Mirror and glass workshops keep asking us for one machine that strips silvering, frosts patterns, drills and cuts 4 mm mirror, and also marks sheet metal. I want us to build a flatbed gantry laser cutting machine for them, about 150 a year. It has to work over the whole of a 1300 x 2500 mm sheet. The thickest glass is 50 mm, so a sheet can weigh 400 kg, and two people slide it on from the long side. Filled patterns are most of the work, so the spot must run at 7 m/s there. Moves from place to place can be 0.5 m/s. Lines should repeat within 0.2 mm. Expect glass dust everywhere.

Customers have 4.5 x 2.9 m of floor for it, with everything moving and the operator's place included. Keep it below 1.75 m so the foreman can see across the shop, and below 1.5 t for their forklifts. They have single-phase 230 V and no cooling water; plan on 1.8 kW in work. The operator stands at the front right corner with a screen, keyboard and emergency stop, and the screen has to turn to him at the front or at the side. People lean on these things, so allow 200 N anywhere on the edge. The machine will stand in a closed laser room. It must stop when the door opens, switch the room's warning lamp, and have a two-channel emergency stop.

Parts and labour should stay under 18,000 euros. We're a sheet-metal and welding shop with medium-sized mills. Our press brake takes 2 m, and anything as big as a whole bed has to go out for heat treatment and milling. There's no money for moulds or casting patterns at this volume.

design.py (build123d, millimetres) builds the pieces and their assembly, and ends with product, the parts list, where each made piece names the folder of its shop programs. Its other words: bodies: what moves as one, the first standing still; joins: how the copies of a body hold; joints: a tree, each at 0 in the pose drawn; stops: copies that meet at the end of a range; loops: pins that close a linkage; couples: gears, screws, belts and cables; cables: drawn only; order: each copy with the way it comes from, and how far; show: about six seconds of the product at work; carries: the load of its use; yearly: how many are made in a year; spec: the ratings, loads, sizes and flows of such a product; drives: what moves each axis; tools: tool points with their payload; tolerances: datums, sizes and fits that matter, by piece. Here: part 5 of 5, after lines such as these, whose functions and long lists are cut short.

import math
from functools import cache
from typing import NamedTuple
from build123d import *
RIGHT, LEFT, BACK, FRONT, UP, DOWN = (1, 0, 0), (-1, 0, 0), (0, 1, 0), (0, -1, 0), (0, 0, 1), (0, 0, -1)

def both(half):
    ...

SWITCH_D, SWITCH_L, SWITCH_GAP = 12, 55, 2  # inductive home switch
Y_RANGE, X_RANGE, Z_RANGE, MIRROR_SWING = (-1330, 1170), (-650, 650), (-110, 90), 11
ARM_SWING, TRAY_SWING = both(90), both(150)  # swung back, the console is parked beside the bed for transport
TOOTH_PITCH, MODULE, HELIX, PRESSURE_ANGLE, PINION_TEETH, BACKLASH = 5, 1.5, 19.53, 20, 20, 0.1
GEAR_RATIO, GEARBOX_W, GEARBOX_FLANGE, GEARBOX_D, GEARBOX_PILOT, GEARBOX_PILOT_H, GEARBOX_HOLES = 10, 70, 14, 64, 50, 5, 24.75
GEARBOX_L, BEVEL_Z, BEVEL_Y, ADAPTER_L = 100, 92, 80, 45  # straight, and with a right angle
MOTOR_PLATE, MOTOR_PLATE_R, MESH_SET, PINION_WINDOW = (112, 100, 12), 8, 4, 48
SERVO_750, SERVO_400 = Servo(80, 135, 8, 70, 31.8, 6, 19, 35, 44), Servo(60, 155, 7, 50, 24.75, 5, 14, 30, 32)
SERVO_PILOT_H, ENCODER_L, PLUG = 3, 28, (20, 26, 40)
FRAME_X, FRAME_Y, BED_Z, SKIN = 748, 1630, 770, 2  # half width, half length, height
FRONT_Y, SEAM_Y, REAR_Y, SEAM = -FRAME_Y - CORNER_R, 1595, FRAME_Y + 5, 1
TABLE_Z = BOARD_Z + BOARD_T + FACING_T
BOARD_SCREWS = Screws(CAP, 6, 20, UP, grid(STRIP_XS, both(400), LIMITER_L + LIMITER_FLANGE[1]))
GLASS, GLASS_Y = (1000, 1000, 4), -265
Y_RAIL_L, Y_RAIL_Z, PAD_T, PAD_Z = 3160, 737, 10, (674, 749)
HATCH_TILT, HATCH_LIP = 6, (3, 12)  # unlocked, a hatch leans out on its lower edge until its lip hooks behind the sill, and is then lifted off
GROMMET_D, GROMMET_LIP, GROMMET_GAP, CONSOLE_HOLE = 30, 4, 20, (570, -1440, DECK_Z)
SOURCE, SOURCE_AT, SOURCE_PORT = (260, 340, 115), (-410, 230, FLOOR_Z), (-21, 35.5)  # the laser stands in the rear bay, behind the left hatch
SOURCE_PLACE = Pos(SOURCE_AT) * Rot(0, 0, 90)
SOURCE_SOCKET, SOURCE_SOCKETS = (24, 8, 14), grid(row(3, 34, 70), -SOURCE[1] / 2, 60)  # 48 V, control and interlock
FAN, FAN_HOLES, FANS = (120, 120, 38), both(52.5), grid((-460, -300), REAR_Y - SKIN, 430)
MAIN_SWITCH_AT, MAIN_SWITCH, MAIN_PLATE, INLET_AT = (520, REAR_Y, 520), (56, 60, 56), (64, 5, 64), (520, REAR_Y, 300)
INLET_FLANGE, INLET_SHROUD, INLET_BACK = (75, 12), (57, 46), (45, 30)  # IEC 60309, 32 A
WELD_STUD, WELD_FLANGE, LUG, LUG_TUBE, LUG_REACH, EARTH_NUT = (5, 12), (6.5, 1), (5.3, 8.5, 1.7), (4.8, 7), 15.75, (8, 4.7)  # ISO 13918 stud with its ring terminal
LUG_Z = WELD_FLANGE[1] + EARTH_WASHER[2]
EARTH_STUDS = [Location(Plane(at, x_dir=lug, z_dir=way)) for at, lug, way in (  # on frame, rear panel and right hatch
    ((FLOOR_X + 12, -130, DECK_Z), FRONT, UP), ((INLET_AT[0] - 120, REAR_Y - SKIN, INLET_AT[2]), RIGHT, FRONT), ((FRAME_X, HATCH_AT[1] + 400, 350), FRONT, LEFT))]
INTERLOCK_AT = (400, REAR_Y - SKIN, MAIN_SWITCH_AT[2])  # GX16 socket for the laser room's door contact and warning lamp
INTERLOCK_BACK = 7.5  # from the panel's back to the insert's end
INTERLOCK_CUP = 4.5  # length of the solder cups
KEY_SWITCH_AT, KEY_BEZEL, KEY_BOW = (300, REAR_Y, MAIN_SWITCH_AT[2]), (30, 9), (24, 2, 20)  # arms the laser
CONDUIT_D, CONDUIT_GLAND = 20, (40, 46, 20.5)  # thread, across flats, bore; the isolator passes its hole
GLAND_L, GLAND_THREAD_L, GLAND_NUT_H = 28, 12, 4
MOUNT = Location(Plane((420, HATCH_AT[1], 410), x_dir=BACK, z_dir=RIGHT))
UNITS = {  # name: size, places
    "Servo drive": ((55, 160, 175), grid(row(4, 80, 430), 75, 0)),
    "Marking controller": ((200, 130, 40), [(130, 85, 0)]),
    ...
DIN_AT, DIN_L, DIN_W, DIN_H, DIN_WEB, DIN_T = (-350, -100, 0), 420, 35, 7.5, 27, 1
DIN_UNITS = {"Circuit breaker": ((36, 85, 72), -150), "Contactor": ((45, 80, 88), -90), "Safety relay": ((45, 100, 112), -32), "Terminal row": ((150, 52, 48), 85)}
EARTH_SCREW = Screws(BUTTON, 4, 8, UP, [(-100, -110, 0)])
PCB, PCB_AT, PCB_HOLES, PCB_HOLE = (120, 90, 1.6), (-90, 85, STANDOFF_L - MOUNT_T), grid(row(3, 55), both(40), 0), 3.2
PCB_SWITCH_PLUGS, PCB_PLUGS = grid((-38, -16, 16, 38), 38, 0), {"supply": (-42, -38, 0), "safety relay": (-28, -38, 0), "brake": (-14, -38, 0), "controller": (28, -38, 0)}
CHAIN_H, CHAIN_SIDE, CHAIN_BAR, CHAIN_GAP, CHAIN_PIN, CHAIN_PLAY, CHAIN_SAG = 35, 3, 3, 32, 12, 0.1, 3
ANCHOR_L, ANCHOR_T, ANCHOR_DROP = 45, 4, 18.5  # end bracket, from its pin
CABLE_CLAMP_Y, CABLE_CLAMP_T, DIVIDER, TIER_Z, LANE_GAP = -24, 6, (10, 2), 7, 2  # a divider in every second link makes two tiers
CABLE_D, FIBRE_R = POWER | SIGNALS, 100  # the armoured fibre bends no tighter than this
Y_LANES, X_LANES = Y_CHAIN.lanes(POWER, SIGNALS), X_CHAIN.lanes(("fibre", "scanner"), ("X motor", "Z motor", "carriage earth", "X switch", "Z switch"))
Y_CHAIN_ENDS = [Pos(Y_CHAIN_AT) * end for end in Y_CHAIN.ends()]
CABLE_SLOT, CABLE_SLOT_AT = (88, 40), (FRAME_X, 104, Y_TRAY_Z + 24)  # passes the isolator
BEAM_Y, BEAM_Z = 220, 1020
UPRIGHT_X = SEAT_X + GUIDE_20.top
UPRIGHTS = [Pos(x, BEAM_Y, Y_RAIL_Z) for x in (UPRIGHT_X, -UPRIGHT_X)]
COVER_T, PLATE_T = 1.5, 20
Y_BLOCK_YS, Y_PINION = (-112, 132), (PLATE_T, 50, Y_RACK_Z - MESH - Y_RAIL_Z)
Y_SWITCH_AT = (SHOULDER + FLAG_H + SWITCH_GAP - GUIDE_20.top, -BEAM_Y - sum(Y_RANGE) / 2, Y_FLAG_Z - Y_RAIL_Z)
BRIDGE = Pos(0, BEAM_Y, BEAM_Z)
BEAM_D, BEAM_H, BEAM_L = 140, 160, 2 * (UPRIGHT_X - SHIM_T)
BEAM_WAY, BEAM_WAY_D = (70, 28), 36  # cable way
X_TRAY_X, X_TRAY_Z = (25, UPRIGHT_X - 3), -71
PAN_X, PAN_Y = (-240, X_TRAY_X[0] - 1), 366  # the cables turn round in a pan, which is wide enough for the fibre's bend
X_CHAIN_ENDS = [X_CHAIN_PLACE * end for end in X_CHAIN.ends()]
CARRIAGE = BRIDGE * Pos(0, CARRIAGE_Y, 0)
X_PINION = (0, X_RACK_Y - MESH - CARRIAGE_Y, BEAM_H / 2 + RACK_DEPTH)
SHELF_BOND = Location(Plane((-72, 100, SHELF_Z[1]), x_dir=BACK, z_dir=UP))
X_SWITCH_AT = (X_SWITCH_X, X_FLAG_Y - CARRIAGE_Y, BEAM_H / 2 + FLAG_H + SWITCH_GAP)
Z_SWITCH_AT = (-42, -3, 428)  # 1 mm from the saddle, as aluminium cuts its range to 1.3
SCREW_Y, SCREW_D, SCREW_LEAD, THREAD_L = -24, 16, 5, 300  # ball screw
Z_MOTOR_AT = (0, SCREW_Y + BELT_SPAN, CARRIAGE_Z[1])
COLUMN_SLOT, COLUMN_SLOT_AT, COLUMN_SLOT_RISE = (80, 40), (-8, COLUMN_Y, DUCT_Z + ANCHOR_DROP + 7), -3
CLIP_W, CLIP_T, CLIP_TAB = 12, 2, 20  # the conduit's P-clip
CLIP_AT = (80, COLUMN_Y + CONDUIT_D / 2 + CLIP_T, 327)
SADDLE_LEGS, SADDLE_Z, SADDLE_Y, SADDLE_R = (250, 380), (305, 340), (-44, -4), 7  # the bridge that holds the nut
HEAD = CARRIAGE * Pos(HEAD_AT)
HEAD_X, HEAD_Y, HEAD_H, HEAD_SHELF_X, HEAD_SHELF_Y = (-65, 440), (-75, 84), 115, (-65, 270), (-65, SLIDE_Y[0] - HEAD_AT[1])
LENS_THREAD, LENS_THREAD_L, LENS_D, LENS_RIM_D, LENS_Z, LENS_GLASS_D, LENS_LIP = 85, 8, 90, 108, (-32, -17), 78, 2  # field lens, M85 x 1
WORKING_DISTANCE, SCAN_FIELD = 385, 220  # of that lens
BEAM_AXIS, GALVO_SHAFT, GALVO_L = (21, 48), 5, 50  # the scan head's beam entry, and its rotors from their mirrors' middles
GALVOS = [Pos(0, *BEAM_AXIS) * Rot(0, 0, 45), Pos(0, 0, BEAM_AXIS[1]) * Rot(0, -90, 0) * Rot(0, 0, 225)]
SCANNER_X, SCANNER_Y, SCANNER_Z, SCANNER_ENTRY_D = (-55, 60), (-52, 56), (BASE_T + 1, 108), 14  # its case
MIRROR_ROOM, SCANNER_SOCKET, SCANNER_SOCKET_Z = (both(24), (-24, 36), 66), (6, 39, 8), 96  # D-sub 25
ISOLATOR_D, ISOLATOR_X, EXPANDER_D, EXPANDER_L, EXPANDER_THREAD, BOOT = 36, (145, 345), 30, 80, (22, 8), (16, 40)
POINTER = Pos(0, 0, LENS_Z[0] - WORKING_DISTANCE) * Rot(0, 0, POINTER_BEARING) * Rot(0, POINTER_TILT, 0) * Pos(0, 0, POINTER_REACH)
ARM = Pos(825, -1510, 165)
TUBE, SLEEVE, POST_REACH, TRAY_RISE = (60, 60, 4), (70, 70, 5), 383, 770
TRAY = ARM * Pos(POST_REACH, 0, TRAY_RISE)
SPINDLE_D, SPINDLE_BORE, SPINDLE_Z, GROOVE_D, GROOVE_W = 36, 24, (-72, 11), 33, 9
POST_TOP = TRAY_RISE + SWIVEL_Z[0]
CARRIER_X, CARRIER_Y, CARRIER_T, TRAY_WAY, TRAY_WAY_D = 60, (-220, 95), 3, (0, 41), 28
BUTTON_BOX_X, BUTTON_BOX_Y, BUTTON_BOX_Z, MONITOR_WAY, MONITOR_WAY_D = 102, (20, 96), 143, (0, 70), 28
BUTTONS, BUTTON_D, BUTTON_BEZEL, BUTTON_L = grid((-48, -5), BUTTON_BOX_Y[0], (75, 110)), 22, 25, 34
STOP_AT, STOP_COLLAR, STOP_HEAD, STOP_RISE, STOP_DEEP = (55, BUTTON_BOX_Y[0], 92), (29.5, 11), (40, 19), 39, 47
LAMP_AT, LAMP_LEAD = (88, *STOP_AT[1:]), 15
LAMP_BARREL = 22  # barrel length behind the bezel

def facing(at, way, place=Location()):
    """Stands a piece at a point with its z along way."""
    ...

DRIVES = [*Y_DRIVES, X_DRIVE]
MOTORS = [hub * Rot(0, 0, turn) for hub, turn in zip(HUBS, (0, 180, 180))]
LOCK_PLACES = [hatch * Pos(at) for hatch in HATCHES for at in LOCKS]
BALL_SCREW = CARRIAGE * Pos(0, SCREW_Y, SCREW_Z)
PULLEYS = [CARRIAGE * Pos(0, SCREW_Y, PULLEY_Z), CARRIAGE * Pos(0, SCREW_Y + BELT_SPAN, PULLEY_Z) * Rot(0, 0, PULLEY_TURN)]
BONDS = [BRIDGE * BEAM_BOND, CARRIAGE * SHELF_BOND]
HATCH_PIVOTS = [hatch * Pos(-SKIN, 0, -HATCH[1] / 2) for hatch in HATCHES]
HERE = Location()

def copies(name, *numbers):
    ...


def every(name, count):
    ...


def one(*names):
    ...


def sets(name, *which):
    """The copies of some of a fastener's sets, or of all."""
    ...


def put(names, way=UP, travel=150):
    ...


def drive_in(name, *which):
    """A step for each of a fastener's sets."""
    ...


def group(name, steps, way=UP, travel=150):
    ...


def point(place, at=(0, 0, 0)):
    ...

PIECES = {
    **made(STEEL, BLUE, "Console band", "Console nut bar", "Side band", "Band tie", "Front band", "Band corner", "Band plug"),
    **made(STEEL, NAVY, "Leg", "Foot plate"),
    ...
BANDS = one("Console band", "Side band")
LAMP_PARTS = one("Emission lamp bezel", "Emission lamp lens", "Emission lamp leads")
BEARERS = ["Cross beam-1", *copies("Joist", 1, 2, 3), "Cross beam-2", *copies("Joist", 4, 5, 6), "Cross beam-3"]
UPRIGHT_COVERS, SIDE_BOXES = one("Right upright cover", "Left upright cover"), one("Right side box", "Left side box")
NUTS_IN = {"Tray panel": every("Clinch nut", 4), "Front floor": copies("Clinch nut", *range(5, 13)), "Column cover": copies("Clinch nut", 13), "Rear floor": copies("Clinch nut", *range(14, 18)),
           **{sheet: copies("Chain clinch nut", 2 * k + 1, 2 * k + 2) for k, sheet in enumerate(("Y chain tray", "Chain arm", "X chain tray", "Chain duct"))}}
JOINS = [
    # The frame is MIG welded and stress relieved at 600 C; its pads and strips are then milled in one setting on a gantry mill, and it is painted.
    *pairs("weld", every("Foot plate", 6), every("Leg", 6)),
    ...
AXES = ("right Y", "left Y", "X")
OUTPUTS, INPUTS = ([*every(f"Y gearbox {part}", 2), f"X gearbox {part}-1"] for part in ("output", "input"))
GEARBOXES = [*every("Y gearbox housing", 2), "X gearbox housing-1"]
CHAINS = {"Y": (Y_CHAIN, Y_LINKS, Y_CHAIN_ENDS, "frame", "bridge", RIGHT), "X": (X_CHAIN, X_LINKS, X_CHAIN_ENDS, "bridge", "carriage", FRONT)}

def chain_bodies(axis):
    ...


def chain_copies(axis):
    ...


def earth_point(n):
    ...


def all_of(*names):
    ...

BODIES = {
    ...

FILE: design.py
    "head": [*every("Z block", 4), *every("Isolator saddle", 2), *every("Isolator cap", 2), *sets("Locating dowel", 2, 3, 4, 5, 6, 7),
             *one("Ball nut", "Z saddle", "Slide plate", "Head shelf", "Head base", "Scanner end plate", "Fibre end plate", "Head cover", "Field lens barrel", "Field lens glass", "Head bulkhead",
                  "Scan head", "Laser isolator", "Beam expander", "Red pointer", "Conduit gland", "Conduit gland nut"),
             *all_of("Slide screw", "Ball nut screw", "Head shelf screw", "Head base screw", "End plate screw", "Head screw, thread lock", "Head lid screw, thread lock", "Scanner screw", "Bulkhead screw", "Pointer set screw", "Isolator cap screw", "Isolator saddle screw")],
    **{f"{axis} pinion": [OUTPUTS[k], f"Pinion-{k + 1}", f"Pinion key-{k + 1}", f"Pinion washer-{k + 1}", *sets("Pinion set screw", k), *sets("Pinion end screw, thread lock", k)] for k, axis in enumerate(AXES)},
    **{f"{axis} rotor": [INPUTS[k], f"Servo rotor-{k + 1}", *sets("Hub screw", k)] for k, axis in enumerate(AXES)},
    "Z screw": [*one("Ball screw", "Free bearing inner ring", "Bearing spacer", "Bearing lock nut", "Screw pulley"), *every("Fixed bearing inner ring", 2), *sets("Pulley set screw", 0)],
    "Z rotor": [*one("Z servo rotor", "Motor pulley"), *sets("Pulley set screw", 1)],
    "first mirror": one("First scan mirror"),
    "second mirror": one("Second scan mirror"),
    "console arm": [*one("Arm spindle", "Stop disc", "Arm sleeve", "Sleeve plug", "Arm tube", "Elbow back", "Elbow throat", "Console post", "Post collar", "Tray swivel housing"), *every("Elbow cheek", 2),
                    "Swivel bush-2", "Stop pin-2", "Friction screw-2"],

    "console tray": [*one("Tray spindle", "Tray stop disc", "Emission lamp nut"), *LAMP_PARTS, *every("Tray handle", 2), *every("Push button", 4), *every("Button nut", 5), *all_of("Handle screw, thread lock", "Box lid screw", "Monitor screw"),
                     *one("Tray carrier", "Tray hub", "Keyboard tray", "Button box", "Button box lid", "Tray grommet", "Monitor grommet", "Emergency stop body", "Emergency stop head", "Emergency stop contacts", "Monitor stand", "Monitor", "Keyboard", "Mouse")],
    **{f"hatch {k}": [f"Hatch-{k}", f"Hatch lip-{k}", *[f"{name}-{n}" for name in ("Hatch stiffener", "Lock body", "Lock nut") for n in (2 * k - 1, 2 * k)], *earth_point(3) * (k == 1)] for k in (1, 2)},
    **{f"lock {k}": [f"Lock lever-{k}", f"Lock cam-{k}"] for k in (1, 2, 3, 4)},
    **{body: [link] for axis in CHAINS for body, link in zip(chain_bodies(axis), chain_copies(axis))}}


def joint(name, kind, on, moves, place, axis, limits=None, **more):
    return {"name": name, "type": kind, "on": on, "moves": moves, "at": point(place), "axis": list(axis), **({"range": list(limits)} if limits else {}), **more}


def chain_hinges(axis):
    """Each hinge bends one way as far as the chain's radius, and but for the first ones sags a little the other way."""
    chain, places, _, fixed, _, way = CHAINS[axis]
    bodies = chain_bodies(axis)
    return [joint(body, "hinge", on, body, place, way, (-angle - CHAIN_SAG * (k > 2), 180 / chain.bend - angle), limp=True)
            for k, (on, body, place, angle) in enumerate(zip([fixed, *bodies], bodies, places, chain.angles()))]


JOINTS = [
    joint("Y", "slide", "frame", "bridge", Pos(0, BEAM_Y, Y_RAIL_Z), BACK, Y_RANGE),
    joint("X", "slide", "bridge", "carriage", BRIDGE, RIGHT, X_RANGE),
    joint("Z", "slide", "carriage", "head", CARRIAGE * Pos(0, SCREW_Y, SADDLE_Z[0]), UP, Z_RANGE),
    joint("mirror 1", "hinge", "head", "first mirror", HEAD * GALVOS[0], UP, both(MIRROR_SWING)),
    joint("mirror 2", "hinge", "head", "second mirror", HEAD * GALVOS[1], RIGHT, both(MIRROR_SWING)),
    *[joint(f"{axis} pinion", "hinge", on, f"{axis} pinion", place, way) for axis, on, place, way in zip(AXES, ("bridge", "bridge", "carriage"), DRIVES, (RIGHT, RIGHT, UP))],
    *[joint(f"{axis} rotor", "hinge", on, f"{axis} rotor", place, UP) for axis, on, place in zip(AXES, ("bridge", "bridge", "carriage"), MOTORS)],
    joint("Z screw", "hinge", "carriage", "Z screw", BALL_SCREW, UP),
    joint("Z rotor", "hinge", "carriage", "Z rotor", PULLEYS[1], UP),
    *[joint(name, "hinge", on, name, place, UP, swing, holds_by=[f"Friction screw-{k}", *one(spindle)])
      for k, name, on, place, swing, spindle in ((1, "console arm", "frame", ARM, ARM_SWING, "Arm spindle"), (2, "console tray", "console arm", TRAY, TRAY_SWING, "Tray spindle"))],
    *[joint(f"lock {k}", "hinge", f"hatch {(k + 1) // 2}", f"lock {k}", place, way, (0, 90), holds_by=[f"Lock lever-{k}", f"Lock body-{k}"]) for k, place, way in zip((1, 2, 3, 4), LOCK_PLACES, (RIGHT, LEFT, LEFT, RIGHT))],
    *[joint(f"hatch {k}", "hinge", "frame", f"hatch {k}", place, way, (0, HATCH_TILT), lifts_off=True, holds_by="hand", after={f"lock {2 * k - 1}": 90, f"lock {2 * k}": 90})
      for k, place, way in zip((1, 2), HATCH_PIVOTS, (BACK, FRONT))],
    *chain_hinges("Y"), *chain_hinges("X")]

TURN = 360 / (PINION_TEETH * TOOTH_PITCH)  # degrees of the pinion for a millimetre
COUPLES = [
    *[{"follows": f"{axis} pinion", "drive": axis[-1], "ratio": TURN, "between": [f"Pinion-{k + 1}", rack], "unit": True} for k, (axis, rack) in enumerate(zip(AXES, copies("Rack", 2, 3, 5)))],
    *[{"follows": f"{axis} rotor", "drive": f"{axis} pinion", "ratio": GEAR_RATIO, "between": [INPUTS[k], OUTPUTS[k]], "unit": True} for k, axis in enumerate(AXES)],
    {"follows": "Z screw", "drive": "Z", "ratio": -360 / SCREW_LEAD, "between": one("Ball screw", "Ball nut"), "unit": True},
    {"follows": "Z rotor", "drive": "Z screw", "between": one("Motor pulley", "Screw pulley"), "belt": "Toothed belt-1"}]


def rack_drive(k, way, aside):
    """A rack drive is built on the bench, pushed in clear of the rack and then drawn into mesh."""
    n = k + 1
    return [{"group": f"drive {n}", "steps": [
        put([GEARBOXES[k], OUTPUTS[k], INPUTS[k]]), put([f"Pinion key-{n}"], (BACK, FRONT, RIGHT)[k], 20),
        put([f"Motor plate-{n}"], [-v for v in way]), *drive_in("Gearbox screw", k), put([f"Pinion-{n}"], [-v for v in way]), put([f"Pinion washer-{n}"], [-v for v in way], 30),
        *drive_in("Pinion end screw, thread lock", k), *drive_in("Pinion set screw", k),
        put([f"Servo stator-{n}", f"Servo rotor-{n}"]), *drive_in("Motor screw", k), *drive_in("Hub screw", k)]},
        {"put": [f"@drive {n}"], "path": [[MESH_SET * v for v in aside], [300 * v for v in way]]}, *drive_in("Jack screw", k), *drive_in("Motor plate screw", k),
        put([f"Home switch-{n}"], way), put([f"Home switch nut-{n}"], way)]


def with_nuts(sheet, *path):
    """A sheet takes its clinch nuts under the press, and then goes in."""
    return [{"group": sheet.lower(), "steps": [put(one(sheet)), put(NUTS_IN[sheet], DOWN, 30)]}, {"put": [f"@{sheet.lower()}"], "path": list(path)}]


def bed_side(k, way):
    """Rail, racks, blocks and stops of one side."""
    n, ends = k + 1, (2 * k + 1, 2 * k + 2)
    return [put([f"Y rail-{n}"], way), *drive_in("Y rail screw", k), *[put([f"Rack-{e}"], way) for e in ends], *drive_in("Rack screw", k), *drive_in("Flag screw", k),
            put([f"Y block-{ends[0]}"], BACK, 1700), put([f"Y block-{ends[1]}"], BACK, 1400), put(copies("Y stop", *ends), way), *drive_in("Y stop screw", k)]


def hatch_side(k, way):
    """A hatch is hooked over its sill, swung shut and locked on the bench."""
    n, locks, inward = k + 1, (2 * k + 1, 2 * k + 2), [-v for v in way]
    return group(f"hatch panel {n}", [
        put([f"Hatch panel-{n}"]), put([f"Hatch rebate-{n}"], inward),
        {"group": f"hatch {n}", "steps": [put([f"Hatch-{n}"]), put(copies("Hatch stiffener", *locks), inward), put([f"Hatch lip-{n}"], DOWN), *[put([part], inward, 30) for part in earth_point(3) if n == 1],
                                          *[step for lock in locks for step in (put([f"Lock body-{lock}", f"Lock lever-{lock}"], way), put([f"Lock nut-{lock}"], inward))]]},
        {"put": [f"@hatch {n}"], "turn": {"at": point(HATCH_PIVOTS[k]), "axis": [0, way[0], 0], "angle": HATCH_TILT}, "path": [[1.5 * way[0], 0, 14], [150 * v for v in way]]},
        put(copies("Lock cam", *locks), inward)], way)


ORDER = [
    # Frame
    put(every("Foot plate", 6)), put(every("Leg", 6)), put(BANDS), put(one("Console nut bar"), FRONT, 220), put(every("Band tie", 5)), put(one("Front band"), FRONT), put(every("Band corner", 2), FRONT), put(every("Band plug", 2), BACK),
    put(every("Post", 6)), put(every("Side beam", 2)), put(every("Beam plug", 2), BACK), put(BEARERS, UP, 200), put(every("Rib", 24)), put(every("Table strip", 5)), put(copies("Table strip", *range(6, 11))), put(every("End strip", 8)),
    *[put([f"{pad}-{n}"], way) for n, way in ((1, RIGHT), (2, LEFT)) for pad in ("Rail pad", "Mirrored rail pad")],
    *[put([part], UP, 30) for part in earth_point(1)],
    put(every("Foot stud", 6), DOWN), put(every("Foot nut", 6), DOWN), put(copies("Foot nut", *range(7, 13)), DOWN), put(every("Foot dish", 6), DOWN), put(every("Foot pad", 6), DOWN),
    # Electrics
    *with_nuts("Front floor", [0, 0, 6], [-1500, 0, 0]), *with_nuts("Rear floor", [0, 0, 6], [-1500, 0, 0]), *drive_in("Floor screw"), put(one("Floor grommet"), DOWN, 30),
    {"put": one("Laser source"), "path": [[0, 0, 90], [0, 200, 0], [-600, 0, 0]]}, *drive_in("Source screw"),
    {"group": "mounting plate", "steps": [put(one("Mounting plate")), put(every("Standoff", len(PCB_HOLES)), LEFT), put(one("Interface board"), RIGHT), *drive_in("Board screw"), *drive_in("Earth screw"),
                              put([c for name, (_, places) in UNITS.items() for c in every(name, len(places))] + one("DIN rail"), RIGHT, 200), *drive_in("Unit screw"),
                              *[put(one(name), FRONT, 450) for name in list(DIN_UNITS)[::-1]]]},
    {"put": ["@mounting plate"], "path": [[0, 0, 10], [500, 0, 0]]}, *drive_in("Mounting plate screw"),
    # Skin and table
    *hatch_side(0, RIGHT), *hatch_side(1, LEFT), put(one("Side panel"), LEFT),
    *group("tray panel", [put(one("Tray panel")), put(NUTS_IN["Tray panel"], LEFT), put(one("Panel grommet"), LEFT)], RIGHT), *drive_in("Side panel screw"),
    *group("front panel", [put(one("Front panel")), put(one("Front cap"))], FRONT),
    *group("rear panel", [put(one("Rear panel")), *[put([part], FRONT, 30) for part in earth_point(2)], put(every("Fan", 2) + one("Main switch", "Interlock socket shell", "Interlock socket insert", "Interlock socket pins"), FRONT),
                          put(one("Main switch knob", "Mains inlet socket", "Interlock socket nut", "Key switch"), BACK), put(["Button nut-6"], FRONT),
                          *drive_in("Inlet screw"), *drive_in("Fan screw"), *drive_in("Main switch screw")], BACK), *drive_in("End panel screw"),
    *group("Y trough", [put(one("Y chain tray")), put(one("Y tray end"), FRONT), put(NUTS_IN["Y chain tray"], DOWN, 30)], RIGHT),
    *drive_in("Chain tray screw, thread lock", 0), put(one("Y chain end")), *drive_in("Chain screw, thread lock", 0), put(one("Y cable clamp")),
    put(every("Table board", 3)), put(every("Table sleeve", 3 * len(BOARD_SCREWS.points)), UP, 30), *drive_in("Table screw"), put(one("Table facing")),
    # Bridge
    *bed_side(0, RIGHT), *bed_side(1, LEFT),
    put(one("Right upright"), RIGHT), put(one("Left upright"), LEFT), *drive_in("Guide block screw", 0, 1), put(copies("Rubber buffer", 1, 3), BACK, 100),
    put(every("Buffer arm", 2), FRONT), *drive_in("Buffer arm screw"), put(copies("Rubber buffer", 2, 4), FRONT, 30),
    *group("beam", [put(one("Beam")), put(every("X rail", 2), FRONT), *drive_in("X rail screw"), put(copies("X block", 1, 2), LEFT, 800), put(copies("X block", 3, 4), RIGHT, 800),
                    put(["Rack-5"]), *drive_in("Rack screw", 2), *drive_in("Flag screw", 2), put(every("X stop", 2)), *drive_in("X stop screw"), put(["Rubber buffer-5"], LEFT, 30), put(["Rubber buffer-6"], RIGHT, 30),
                    *with_nuts("X chain tray", [0, 150, 0]), put(one("Cable pan"), BACK), *drive_in("Chain tray screw, thread lock", 1, 2), put(one("X chain end")), *drive_in("Chain screw, thread lock", 2), put(one("X cable clamp"))], UP, 250),
    put(every("Beam shim", 2), UP, 200), *drive_in("Beam screw"), put(copies("Beam dowel", 1, 2), RIGHT), put(copies("Beam dowel", 3, 4), LEFT),
    put(["Earth lug-4"], BACK, 30), *drive_in("Bonding screw, thread lock", 0),
    *rack_drive(0, RIGHT, DOWN), *rack_drive(1, LEFT, DOWN), *with_nuts("Chain arm", [150, 0, 0]), *drive_in("Chain arm screw, thread lock"), put(["Y chain end-2"]), *drive_in("Chain screw, thread lock", 1), put(["Y cable clamp-2"]),
    # Carriage
    put(one("Carriage plate"), FRONT), *drive_in("Guide block screw", 2), put(one("Carriage shelf"), BACK, 250), *drive_in("Shelf screw"), *drive_in("Locating dowel", 0, 1),
    put(one("Carriage apron"), FRONT), *drive_in("Apron screw, thread lock"),
    put(["Earth lug-5"], UP, 30), *drive_in("Bonding screw, thread lock", 1), *rack_drive(2, UP, FRONT),
    put(["Home switch-4"], FRONT), put(["Home switch nut-4"], BACK), put(every("Z rail", 2), FRONT), *drive_in("Z rail screw"), put(copies("Z block", 1, 3), UP, 300), put(copies("Z block", 2, 4), UP, 250),
    *group("ball screw", [put(one("Ball screw", "Ball nut")), put(one("Z saddle"), UP, 320), *drive_in("Ball nut screw"), put(one("Top bearing housing")),
                          *[put([f"Fixed bearing inner ring-{n}", f"Fixed bearing outer ring-{n}"]) for n in (1, 2)], put(one("Bearing retainer")), *drive_in("Retainer screw"),
                          put(one("Bearing spacer")), put(one("Bearing lock nut")), put(one("Screw pulley")), *drive_in("Pulley set screw", 0), put(["Rubber buffer-7"], DOWN, 30),
                          put(one("Free bearing inner ring", "Free bearing outer ring"), DOWN), put(one("Low bearing housing"), DOWN), put(["Rubber buffer-8"], UP, 30)], FRONT), *drive_in("Housing screw"),
    *group("Z motor", [put(one("Z servo stator", "Z servo rotor")), put(one("Motor pulley")), *drive_in("Pulley set screw", 1), put(one("Z motor bracket")), *drive_in("Z motor screw")], UP, 200),
    {"put": one("Toothed belt"), "in_place": "wound"},  # the endless belt is laid over both pulleys while the bracket is loose
    *drive_in("Bracket screw"), put(one("Ball screw guard"), FRONT), *drive_in("Guard screw, thread lock"),
    *group("slide", [put(one("Slide plate")), put(one("Head shelf"), FRONT), *drive_in("Head shelf screw"), *drive_in("Locating dowel", 2)], FRONT), *drive_in("Slide screw"),
    # Head
    {"group": "head", "steps": [put(one("Head base")), put(every("Isolator saddle", 2)), *drive_in("Isolator saddle screw"),
                    put(one("Red pointer"), point(Rot(POINTER.orientation), DOWN), 60), *drive_in("Pointer set screw"),
                    *group("scanner", [put(one("Head bulkhead")), *drive_in("Locating dowel", 7), put(one("Scan head", "First scan mirror", "Second scan mirror"), LEFT), *drive_in("Scanner screw")]), *drive_in("Bulkhead screw"),
                    {"group": "output head", "steps": [put(one("Laser isolator")), put(one("Beam expander"), LEFT)]}, {"put": ["@output head"], "path": [[40, 0, 0], [0, 0, 150]]},
                    put(every("Isolator cap", 2)), *drive_in("Isolator cap screw"), *drive_in("Locating dowel", 4, 5, 6), put(one("Scanner end plate"), LEFT),
                    *group("fibre end", [put(one("Fibre end plate")), put(one("Conduit gland"), RIGHT), put(one("Conduit gland nut"), LEFT)], RIGHT), *drive_in("End plate screw"),
                    put(one("Head cover")), *drive_in("Head screw, thread lock", 0), *drive_in("Head lid screw, thread lock")]},
    {"put": ["@head"], "path": [[0, 0, 25], [0, -200, 0]]}, *drive_in("Head base screw"), *drive_in("Locating dowel", 3),
    put(one("Field lens barrel", "Field lens glass"), DOWN),
    # Covers and chains
    *group("column cover", [put(one("Column cover")), put(one("Column grommet"), BACK), put(NUTS_IN["Column cover"], FRONT, 30)], BACK, 250), *drive_in("Column screw, thread lock", 0),
    put(one("Conduit clip"), BACK), *drive_in("Clip screw, thread lock"),
    *group("hood", [put(one("Column cap")), put(one("Column side", "Belt guard"), DOWN)], UP, 500), *drive_in("Column screw, thread lock", 1, 2),
    *with_nuts("Chain duct", [0, 150, 0]), *drive_in("Duct screw, thread lock"),
    *[step for k, way in enumerate((RIGHT, LEFT)) for step in group(f"upright cover {k + 1}", [put([UPRIGHT_COVERS[k]]), put([SIDE_BOXES[k]], BACK), put([f"Side box cap-{k + 1}", f"Upright cap-{k + 1}"])], way, 250)], *drive_in("Cover screw, thread lock"),
    put(["X chain end-2"]), *drive_in("Chain screw, thread lock", 3), put(["X cable clamp-2"]),
    *[{"put": chain_copies(axis), "in_place": "threaded"} for axis in CHAINS],  # each comes clipped together, and snaps onto its end brackets
    # Console
    *group("wall joint", [put(one("Wall plate")), put(one("Arm swivel housing"), RIGHT), put(one("Swivel bush", "Stop pin"))], RIGHT), *drive_in("Wall plate screw"),
    *group("console arm", [put(one("Arm sleeve")), put(one("Arm spindle"), DOWN, 160), put(one("Stop disc"), DOWN), put(one("Sleeve plug"), LEFT), put(one("Arm tube"), RIGHT),
                           *group("elbow", [put(one("Elbow cheek")), put(one("Elbow back", "Elbow throat"), BACK), put(["Elbow cheek-2"], BACK)], RIGHT),
                           put(one("Console post")), put(one("Post collar")), put(one("Tray swivel housing")), put(["Swivel bush-2", "Stop pin-2"])]), *drive_in("Friction screw", 0),
    *group("console tray", [put(one("Tray carrier")), put(["Tray spindle-1"], DOWN), put(one("Tray stop disc"), DOWN), put(one("Tray hub")), put(one("Keyboard tray")), put(one("Button box")),
                            put(one("Monitor stand"), BACK), put(every("Tray handle", 2)), *drive_in("Handle screw, thread lock"),
                            {"put": one("Tray grommet"), "path": [[0, 0, 40], [0, 120, 0]]}, {"put": one("Monitor grommet"), "path": [[0, 0, -30], [0, 120, 0]]},
                            put(LAMP_PARTS, FRONT), {"put": one("Emission lamp nut"), "path": [[0, 45, 0], [-30, 0, 0], [0, 100, 0]]},
                            put(every("Push button", 4), FRONT), put(one("Emergency stop body", "Emergency stop head"), FRONT), put(every("Button nut", 5), BACK), put(one("Emergency stop contacts"), BACK),
                            put(one("Button box lid"), BACK), *drive_in("Box lid screw"), put(one("Monitor"), FRONT), *drive_in("Monitor screw")]), *drive_in("Friction screw", 1),
    put(one("Keyboard", "Mouse", "Glass sheet"), UP, 50)]


def run(body, place, corners, radius, ends=(True, True)):
    """Points of a cable along straight legs with round bends."""
    corners = [Vector(point(place, c)) for c in corners]
    legs = [b - a for a, b in zip(corners, corners[1:])]
    spots = [(corners[0], legs[0])] * ends[0]
    for k, (corner, a, b) in enumerate(zip(corners[1:], legs, legs[1:])):
        reach = min(radius, a.length / (2 if k else 1), b.length / (2 if k < len(legs) - 2 else 1))
        spots += [(corner - a.normalized() * reach, a), (corner + b.normalized() * reach, b)]
    spots += [(corners[-1], legs[-1])] * ends[1]
    return [[body, [round(v, 2) for v in at], [round(v, 4) for v in way.normalized()]] for k, (at, way) in enumerate(spots) if not k or (at - spots[k - 1][0]).length > 1]


def cable(d, *runs, finish="black rubber"):
    return {"d": d, "finish": finish, "through": [spot for some in runs for spot in some]}


def socket(name, k=0, across=0):
    """Where a cable is plugged into a unit on the mounting plate, in the plate's coordinates."""
    if name in DIN_UNITS:
        (_, h, d), x = DIN_UNITS[name]
        return DIN_AT[0] + x + across, DIN_AT[1] + (0.38 * h if k else -0.38 * h), 0.7 * d
    (_, h, d), places = UNITS[name]
    return places[k][0] + across, places[k][1] - h / 4, d + 8


def board_plug(which):
    """A plug of the interface board by its name, or a home switch's by its number."""
    return point(Pos(PCB_AT) * Pos(0, 3, PCB[2]), PCB_PLUGS.get(which) or PCB_SWITCH_PLUGS[which])


LOOM_Z = 216  # the looms run this far in front of the mounting plate


def leaving(at):
    return [point(MOUNT, at), point(MOUNT, (*at[:2], LOOM_Z))]


def jumper(d, a, b, finish="grey plastic"):
    height = LOOM_Z if max(a[0], b[0]) > 260 else DIN_UNITS["Safety relay"][0][2] + 32
    return cable(d, run("frame", MOUNT, [a, (*a[:2], height), (*b[:2], height), b], 24), finish=finish)


def through_chain(axis, lane):
    """Along a chain's links, at a place (x, z) in each."""
    chain, places, *_ = CHAINS[axis]
    return [[body, point(place, (lane[0], chain.pitch / 2, lane[1])), point(Rot(place.orientation), BACK)] for body, place in zip(chain_bodies(axis), places)]


def bridge_way(name, start, rise, corners):
    """From the mounting plate through the grommet, round the Y chain and up into the right side box."""
    across, tier = lane = Y_LANES[name]
    plug, slot = leaving(start), (CABLE_SLOT_AT[1] - across, CABLE_SLOT_AT[2] + 0.6 * tier)
    anchor, (x, y, z) = point(Y_CHAIN_ENDS[0], (across, -ANCHOR_L, tier)), point(UPRIGHTS[0].inverse() * Y_CHAIN_ENDS[1], (across, 0, -tier))
    return (run("frame", HERE, [*plug, (plug[-1][0], *slot), (anchor[0], *slot), anchor], 30) + through_chain("Y", lane)
            + run("bridge", UPRIGHTS[0], [(x, y, z), (x, rise, z), *[(x if u is None else u, v, w) for u, v, w in corners]], 36))


def carriage_way(name, start):
    """On along the X tray and round the X chain."""
    across, tier = lane = X_LANES[name]
    (x, y, z), tray, back = point(UPRIGHTS[0].inverse() * X_CHAIN_ENDS[0], (across, 0, tier)), 180 + across, PAN_X[0] + 2 * FIBRE_R + across - UPRIGHT_X
    return bridge_way(name, start, tray, [(None, tray, z), (back, tray, z), (back, y, z), (x, y, z)]) + through_chain("X", lane)


def x_chain_mouth(name):
    across, tier = X_LANES[name]
    return point(CARRIAGE.inverse() * X_CHAIN_ENDS[1], (across, -ANCHOR_L, -tier))


def to_upright(name, start, rise, corners, finish="black rubber"):
    return cable(CABLE_D[name], bridge_way(name, start, rise, corners), finish=finish)


def fibre_way():
    """From the source through the grommet and the Y chain, up behind the right upright, and in a half turn in the pan into the X chain."""
    r, (across, tier) = FIBRE_R, Y_LANES["fibre"]
    port, (x, y, z) = point(SOURCE_PLACE, (SOURCE_PORT[0], -SOURCE[1] / 2 - BOOT[1], SOURCE_PORT[1])), point(Y_CHAIN_ENDS[0], (across, -ANCHOR_L, tier))
    slot = CABLE_SLOT_AT[1] - across
    bed = run("frame", HERE, [port, (port[0] + 2 * r, *port[1:]), (FRAME_X - 3 * r, slot, z), (x, slot, z), (x, y, z)], r)
    (x, y, z), turn = point(Y_CHAIN_ENDS[1], (across, CABLE_CLAMP_Y - CABLE_CLAMP_T, -tier)), math.radians(110)
    rise = [((x, y - r * math.sin(a), z + r - r * math.cos(a)), (0, -math.cos(a), math.sin(a))) for a in (0, turn / 2, turn)]
    start, slant = map(Vector, rise[-1])
    corner = start + slant * (BEAM_Z + X_TRAY_Z + 2 * ANCHOR_DROP - start.Z) / slant.Z
    (x, y, z), near, far = point(X_CHAIN_ENDS[0], (X_LANES["fibre"][0], -ANCHOR_L, X_LANES["fibre"][1])), BEAM_Y + BEAM_D + 13, PAN_X[0] + 15
    tray = [(corner - slant * r, slant), (corner + Vector(LEFT) * r, LEFT), ((BEAM_L / 4, near, z), LEFT),
            ((far + r, near, z), LEFT), ((far, near + r, z), BACK), ((far + r, near + 2 * r, z), RIGHT), ((x, y, z), RIGHT)]
    bridge = [["bridge", point(HERE, at), point(HERE, way)] for at, way in rise + tray]
    return bed + through_chain("Y", Y_LANES["fibre"]) + bridge + through_chain("X", X_LANES["fibre"])


def to_column(name, start, corners, finish="black rubber"):
    mouth, x = x_chain_mouth(name), COLUMN_SLOT_AT[0] + X_LANES[name][0]
    inside = [mouth, (x, *mouth[1:]), (x, RISER, COLUMN_SLOT_AT[2] + COLUMN_SLOT_RISE), *[(x if u is None else u, v, w) for u, v, w in corners]]
    return cable(CABLE_D[name], carriage_way(name, start), run("carriage", CARRIAGE, inside, 28), finish=finish)


def conduit_way(side):
    """The loop from the clip behind the column to the head."""
    (x, y, z), (head_y, head_z) = CLIP_AT, BEAM_AXIS
    loop = [((x - CLIP_W, y, z + side), RIGHT), ((x + CLIP_W, y, z + side), RIGHT), ((430, 215, 372 + side), (1, 0, 0.12)), ((640, 45, 368 + side), (0, -1, -0.2))]
    return [["carriage", point(CARRIAGE, at), list(way)] for at, way in loop] + [["head", point(HEAD, (HEAD_X[1] + GLAND_L, head_y, head_z + side)), list(LEFT)]]


def head_way(name, side):
    """From the X chain in one half turn into the conduit."""
    (x, y, z), clip = x_chain_mouth(name), (CLIP_AT[1], CLIP_AT[2] + side)
    return run("carriage", CARRIAGE, [(x, y, z), (x - FIBRE_R, y, z), (x - FIBRE_R, *clip), (x, *clip)], FIBRE_R) + conduit_way(side)


def console_way(start, side, corners):
    """Down through the floor, up through both spindles and into the button box."""
    (x, y, _), under, middle = CONSOLE_HOLE, ARM.position.Z + SPINDLE_Z[0] - 20, SLEEVE[1] / 2
    return (run("frame", HERE, [*leaving(start), (x, y + side, 300), (x, y + side, under), point(ARM, (0, side, under - ARM.position.Z)), point(ARM, (0, side, SPINDLE_Z[0] + 10))], 18)
            + run("console arm", ARM, [(0, side, 0), (0, side, middle), (POST_REACH, side, middle), (POST_REACH, side, POST_TOP - 20)], 16)
            + run("console tray", TRAY, [(side, 0, -10), (side, 0, 17), (side, TRAY_WAY[1], 17), (side, TRAY_WAY[1], 48), *corners], 16))


PLUG_Y, PLUG_X, PLUG_Z = Y_PINION[1] + SERVO_750.width / 2 + PLUG[0], PLATE_T + BEVEL_Z, Y_PINION[2] + BEVEL_Y + SERVO_750.length - ENCODER_L - PLUG[2] / 2
WAY_Z, FAR = BEAM_Z - Y_RAIL_Z + BEAM_WAY[1], -2 * UPRIGHT_X
X_PLUG = (-SERVO_750.width / 2 - PLUG[0], X_PINION[1], X_PINION[2] + GEARBOX_L + SERVO_750.length - ENCODER_L - PLUG[2] / 2)
Z_PLUG = (SERVO_400.width / 2 + PLUG[0], Z_MOTOR_AT[1], Z_MOTOR_AT[2] - SERVO_400.length + ENCODER_L + PLUG[2] / 2)
RISER, SWITCH_END = 180, Y_SWITCH_AT[0] + SWITCH_L
BEAM_LUG, SHELF_LUG = (point(bond, (LUG_REACH, 0, LUG_TUBE[0] / 2)) for bond in (UPRIGHTS[0].inverse() * BONDS[0], SHELF_BOND))
POINTER_END, SCANNER_PLUG = point(POINTER, (0, 0, SWITCH_L)), (SCANNER_X[1] + SCANNER_SOCKET[0], 0, SCANNER_SOCKET_Z)


def earth_lead(k, body, corners):
    mouth = LUG_Z + LUG_TUBE[0] / 2
    return cable(4, run(body, EARTH_STUDS[k], [(LUG_REACH, 0, mouth), (LUG_REACH + 12, 0, mouth)], 0), run("frame", HERE, corners, 20), finish="yellow plastic")


def to_rear(d, start, lane, corners):
    return cable(d, run("frame", HERE, [*leaving(start), (lane, -120, 260), *corners], 40))


def to_source(d, start, k):
    lane, (x, y, z) = 570 + 12 * k, point(SOURCE_PLACE * Pos(0, -SOURCE_SOCKET[1], 0), SOURCE_SOCKETS[k])
    return to_rear(d, start, lane, [(lane, y, z), (x, y, z)])


# Rails, all from 230 V 20 A through inlet, main switch, breaker and filter:
#   230 V 16 A   by the contactor to the scanner supply and the four servo drives; each feeds its motor, 5.5 A rated and 17 A peak, earths it and reads its encoder through one hybrid cable
#   48 V 12.5 A  laser supply to the laser source in the rear bay; its 8 m fibre runs through both chains and the conduit to the isolator
#   15 V 3 A     scanner supply, both signs, with the XY2-100 pairs through the scanner cable to the scan head, whose own drivers work both galvanometers; a lead from its plug feeds the pointer
#   24 V 6.5 A   control supply to computer, monitor, marking controller, safety relay, lamps, fans and interface board
# The interface board feeds and reads the four home switches and switches the Z brake, whose cores lie in the Z motor's cable.
# The two channels of the emergency stop and of the room's door contact go to the safety relay. It opens both channels of each drive's safe torque off, whereupon the drive brakes
# its motor, and both of the laser's interlock, which also runs through the key switch; it drops the contactor and the brake's supply, and tells the controller.
# It closes again only on the fourth push button, and only if the contactor's mirror contact has closed. The emission lamp and the room's lamp burn while the laser is armed.
# Earth runs from the inlet to the terminal row, and from there to the mounting plate, the studs on frame and right hatch, and through the chains to the lugs on beam and carriage shelf;
# the rear panel's stud has its lead from the inlet. The lugs' spots are left bare, and so is a ring under each screw of the panels, trays and covers, which earths them.
# Each loom is drawn as one cable without its plugs: the monitor's holds video, 24 V and the lead of the keyboard's receiver, and the 20 mm one is the slit conduit.
# The console's leads are drawn in bare, and get screw-terminal plugs afterwards
CABLES = [
    to_upright("right motor", socket("Servo drive", 0), PLUG_Y + 34, [(PLUG_X, PLUG_Y + 34, PLUG_Z), (PLUG_X, PLUG_Y, PLUG_Z)], "orange plastic"),
    to_upright("left motor", socket("Servo drive", 1), 200, [(None, 200, WAY_Z), (None, BEAM_WAY[0] + 5, WAY_Z), (FAR - PLUG_X, BEAM_WAY[0] + 5, WAY_Z), (FAR - PLUG_X, PLUG_Y + 34, WAY_Z),
                                                             (FAR - PLUG_X, PLUG_Y + 34, PLUG_Z), (FAR - PLUG_X, PLUG_Y, PLUG_Z)], "orange plastic"),
    to_column("X motor", socket("Servo drive", 2), [(None, RISER, X_PLUG[2]), (-88, RISER, X_PLUG[2]), (-88, *X_PLUG[1:]), X_PLUG]),
    to_column("Z motor", socket("Servo drive", 3), [(None, RISER, Z_PLUG[2]), (82, RISER, Z_PLUG[2]), (82, *Z_PLUG[1:]), Z_PLUG]),
    cable(CABLE_D["fibre"], fibre_way(), head_way("fibre", 4), [["head", point(HEAD, (ISOLATOR_X[1] + BOOT[1], *BEAM_AXIS)), list(LEFT)]]),
    cable(CABLE_D["scanner"], carriage_way("scanner", socket("Marking controller", 0, 76)), head_way("scanner", -4),
          run("head", HEAD, [(HEAD_X[1] - GLAND_THREAD_L, BEAM_AXIS[0], BEAM_AXIS[1] - 4), (404, BEAM_AXIS[0], BEAM_AXIS[1] - 4), (360, -30, 30), (200, -30, 30), (130, -30, SCANNER_SOCKET_Z), (100, *SCANNER_PLUG[1:]), SCANNER_PLUG], 24)),
    cable(CONDUIT_D, conduit_way(0)),
    to_column("X switch", board_plug(3), [(None, RISER, 215), (X_SWITCH_AT[0], RISER, 215), (*X_SWITCH_AT[:2], 215), (*X_SWITCH_AT[:2], X_SWITCH_AT[2] + SWITCH_L)]),
    to_column("Z switch", board_plug(2), [(None, RISER, Z_SWITCH_AT[2]), (Z_SWITCH_AT[0], 110, Z_SWITCH_AT[2]), (Z_SWITCH_AT[0], Z_SWITCH_AT[1] + SWITCH_L, Z_SWITCH_AT[2])]),
    to_upright("right switch", board_plug(1), 190, [(None, 190, 60), (56, Y_SWITCH_AT[1], 60), (56, *Y_SWITCH_AT[1:]), (SWITCH_END, *Y_SWITCH_AT[1:])]),
    to_upright("left switch", board_plug(0), 206, [(None, 206, WAY_Z), (56, BEAM_WAY[0] - 5, WAY_Z), (FAR - 56, BEAM_WAY[0] - 5, WAY_Z), (FAR - 56, *Y_SWITCH_AT[1:]), (FAR - SWITCH_END, *Y_SWITCH_AT[1:])]),
    to_source(7, socket("Laser supply", 0, 76), 0), to_source(7, socket("Marking controller", 0, 38), 1), to_source(4, socket("Safety relay", 0), 2),
    to_upright("bridge earth", socket("Terminal row", 0, 22), 160, [(None, 160, BEAM_LUG[2]), (BEAM_LUG[0] + 50, 160, BEAM_LUG[2]), (BEAM_LUG[0] + 20, *BEAM_LUG[1:]), BEAM_LUG], "yellow plastic"),
    to_column("carriage earth", socket("Terminal row", 0, 33), [(SHELF_LUG[0], RISER, COLUMN_SLOT_AT[2]), (SHELF_LUG[0], SHELF_LUG[1] + 30, SHELF_LUG[2]), SHELF_LUG], "yellow plastic"),
    cable(3, run("head", HEAD, [(SCANNER_PLUG[0], -12, SCANNER_SOCKET_Z), (95, -12, SCANNER_SOCKET_Z), point(POINTER, (0, 0, SWITCH_L + 30)), POINTER_END], 14)),
    cable(5, console_way(socket("Computer", 0, -76), 0, [(*MONITOR_WAY, 85), (*MONITOR_WAY, 196)])),
    cable(5, console_way(socket("Safety relay", 1), 5, [(STOP_AT[0], 82, 52), (STOP_AT[0], 82, STOP_AT[2]), (STOP_AT[0], STOP_AT[1] + STOP_DEEP, STOP_AT[2])])),
    cable(3, console_way(socket("Safety relay", 1, 12), 9, [(LAMP_AT[0], 78, 52), (LAMP_AT[0], 78, LAMP_AT[2]), (LAMP_AT[0], LAMP_AT[1] + LAMP_BARREL + LAMP_LEAD, LAMP_AT[2])])),
    *[cable(d, console_way(start, side, [(u, 78, 52), (u, 78, z), (x, 78, z), (x, y + BUTTON_L, z)]))  # the controller's three buttons, and the relay's reset
      for d, start, side, u, (x, y, z) in ((5, socket("Marking controller", 0, -76), -5, -26, BUTTONS[0]), (3, socket("Safety relay", 1, -12), -9, -18, BUTTONS[3]))],
    *[cable(2, run("console tray", TRAY, [(a[0], a[1] + BUTTON_L, a[2]), (a[0], 66, a[2]), (b[0], 66, b[2]), (b[0], b[1] + BUTTON_L, b[2])], 8)) for a, b in zip(BUTTONS, BUTTONS[1:3])],
    cable(11, run("frame", Pos(INLET_AT), [(0, -INLET_BACK[1], 0), (0, -120, 0), (0, -120, MAIN_SWITCH_AT[2] - INLET_AT[2] - 12), (0, -SKIN - MAIN_SWITCH[1], MAIN_SWITCH_AT[2] - INLET_AT[2] - 12)], 40)),
    earth_lead(0, "frame", [(680, -260, 240), *leaving(socket("Terminal row", 0, 44))[::-1]]),
    earth_lead(1, "frame", [point(Pos(INLET_AT), at) for at in ((-60, -60, 0), (-14, -60, 0), (-14, -INLET_BACK[1], 0))]),
    earth_lead(2, "hatch 1", [(700, -500, 250), (690, -850, 235), *leaving(socket("Terminal row", 0, 55))[::-1]]),
    to_rear(4, socket("Safety relay", 0, -6), 525, [(525, 1380, 260), (INTERLOCK_AT[0], 1480, INTERLOCK_AT[2]), point(facing(INTERLOCK_AT, BACK), (0, 0, -INTERLOCK_BACK - INTERLOCK_CUP))]),
    to_rear(11, socket("Circuit breaker", 0), 610, [(610, 1400, 260), (MAIN_SWITCH_AT[0], 1450, MAIN_SWITCH_AT[2] + 12), (MAIN_SWITCH_AT[0], REAR_Y - SKIN - MAIN_SWITCH[1], MAIN_SWITCH_AT[2] + 12)]),
    to_rear(4, socket("Safety relay", 0, -12), 560, [(560, 1330, 260), (KEY_SWITCH_AT[0], 1480, KEY_SWITCH_AT[2]), point(facing(KEY_SWITCH_AT, BACK), (0, 0, -BUTTON_L))]),
    *[to_rear(4, socket("Control supply", 0, 38 * k), 545 - 8 * k, [(545 - 8 * k, 1450, 260), (x + 57, 1500, z), (x + 57, y - FAN[2], z)]) for k, (x, y, z) in enumerate(FANS)],
    jumper(8, socket("Circuit breaker", 1), socket("Line filter", 0, -8)), jumper(8, socket("Line filter", 0, 8), socket("Contactor", 1)), jumper(8, socket("Contactor", 0), socket("Terminal row", 0, -66)),
    jumper(4, socket("Safety relay", 1, 6), socket("Contactor", 1, -14)), jumper(6, socket("Line filter"), socket("Terminal row", 1, -66)),
    jumper(4, socket("Terminal row", 0, 66), (*EARTH_SCREW.points[0][:2], 2), "yellow plastic"),
    *[jumper(6, socket("Terminal row", 1, 11 * k), socket("Servo drive", k, -10)) for k in range(4)],
    *[jumper(5, socket("Servo drive", k, 10), socket("Servo drive", k + 1, -5) if k < 3 else socket("Marking controller"), "green plastic") for k in range(4)],
    *[jumper(4, socket("Safety relay", 1, 18), socket("Servo drive", k, -14), "red plastic") for k in range(4)],  # safe torque off, two channels
    jumper(3, socket("Safety relay", 0, 12), socket("Marking controller", 0, 28)), jumper(3, socket("Safety relay", 0, -18), socket("Contactor", 0, 14)),  # stop signal and feedback
    *[jumper(6, socket("Terminal row", *terminal), socket(name, 0, -38)) for terminal, name in (((0, 0), "Laser supply"), ((0, 11), "Control supply"), ((1, 44), "Scanner supply"))],
    *[jumper(4, socket("Control supply", 0, 4 * k - 10), end) for k, end in enumerate((socket("Computer", 0, 76), socket("Marking controller", 0, -38), socket("Safety relay", 0, 6), board_plug("supply")))],
    jumper(5, socket("Scanner supply", 0, 38), socket("Marking controller", 0, 66)), jumper(5, socket("Computer", 0, 38), socket("Marking controller", 0, -66), "green plastic"),
    jumper(5, board_plug("controller"), socket("Marking controller", 0, -28)), jumper(4, board_plug("brake"), socket("Servo drive", 3, 5)), jumper(4, board_plug("safety relay"), socket("Safety relay", 1, -6))]

def marking_run(path):
    """The head follows a path of (X, Y, Z) while the mirrors scan. X and Y go in steps that roll their chains on by one link."""
    show = []
    for n, (x, y, z) in enumerate(path):
        move = {"Z": z, "mirror 1": (MIRROR_SWING - 1) * (-1) ** n * (z < 0), "mirror 2": (MIRROR_SWING - 1) * (-1) ** (n // 2) * (z < 0)}
        for k, (axis, rolled) in enumerate((("X", x), ("Y", y))):
            chain, steps = CHAINS[axis][0], [place[k] for place in path]
            floating = (chain.lower + min(steps) - 1, chain.lower + chain.bend + max(steps))  # these two take up the bend's rise and fall
            move[axis] = 2 * chain.pitch * rolled
            move |= {body: now - drawn for j, (body, now, drawn) in enumerate(zip(chain_bodies(axis), chain.angles(rolled), chain.angles())) if j not in floating}
        show.append({"move": move, "seconds": 0.36, "steady": True})
    return show


FOCUS = TABLE_Z + GLASS[2] + WORKING_DISTANCE - point(HEAD, (0, 0, LENS_Z[0]))[2]  # on the sheet
PATH = ([(-k, -min(k, 3), FOCUS * k / 4) for k in range(1, 5)] + [(x, -3, FOCUS) for x in range(-3, 5)] + [(x, -4, FOCUS) for x in range(4, -1, -1)]
        + [(0, y, min(30 * y + 60, 80)) for y in range(-3, 4)])

product = {
    "name": "Flatbed gantry laser cutting machine with scanning head",
    "yearly": 150,
    "pieces": PIECES,
    "bodies": BODIES,
    "joins": JOINS,
    "joints": JOINTS,
    "couples": COUPLES,
    "stops": [*[{"joint": name, "at": end, "between": [disc, f"Stop pin-{k}"]}
                for k, name, disc, swing in ((1, "console arm", "Stop disc-1", ARM_SWING), (2, "console tray", "Tray stop disc-1", TRAY_SWING)) for end in swing],
              *[{"joint": f"hatch {k}", "at": HATCH_TILT, "between": [f"Hatch lip-{k}", f"Hatch rebate-{k}"]} for k in (1, 2)]],
    "loops": [{"between": [chain_bodies(axis)[-1], moving], "at": point(ends[1]), "axis": list(way)} for axis, (_, _, ends, _, moving, way) in CHAINS.items()],
    "drives": [
        *[{"joint": axis[-1], "by": [f"Servo stator-{k}", f"Servo rotor-{k}"], "rated": 1350, "peak": 4000, "speed": 500} for k, axis in enumerate(AXES, 1)],
        {"joint": "Z", "by": one("Z servo stator", "Z servo rotor"), "rated": 1400, "peak": 4200, "speed": 100, "brake": True},
        *[{"joint": f"mirror {k}", "by": ["Scan head-1", mirror], "rated": 0.02, "peak": 0.06, "speed": 610} for k, mirror in enumerate(one("First scan mirror", "Second scan mirror"), 1)]],
    "tools": [{"on": "Field lens barrel-1", "at": point(HEAD, (0, 0, LENS_Z[0])), "payload_kg": 0}],  # the head carries only its own optics
    "carries": [{"on": ["Table facing-1"], "newtons": 4000}],  # a full sheet of 50 mm glass
    "cables": CABLES,
    "order": ORDER,
    "show": [{"light": True, "seconds": 0.1}, *marking_run(PATH)],
    "tolerances": {"together": [
        ["Right upright", "Beam"], ["Left upright", "Beam"], ["Carriage plate", "Carriage shelf"], ["Slide plate", "Head shelf"],
        *[["Head base", piece] for piece in ("Head shelf", "Head bulkhead", "Isolator saddle")]]},
    "spec": {"grams": 1_300_000, "volts": 230, "watts": 1800}}
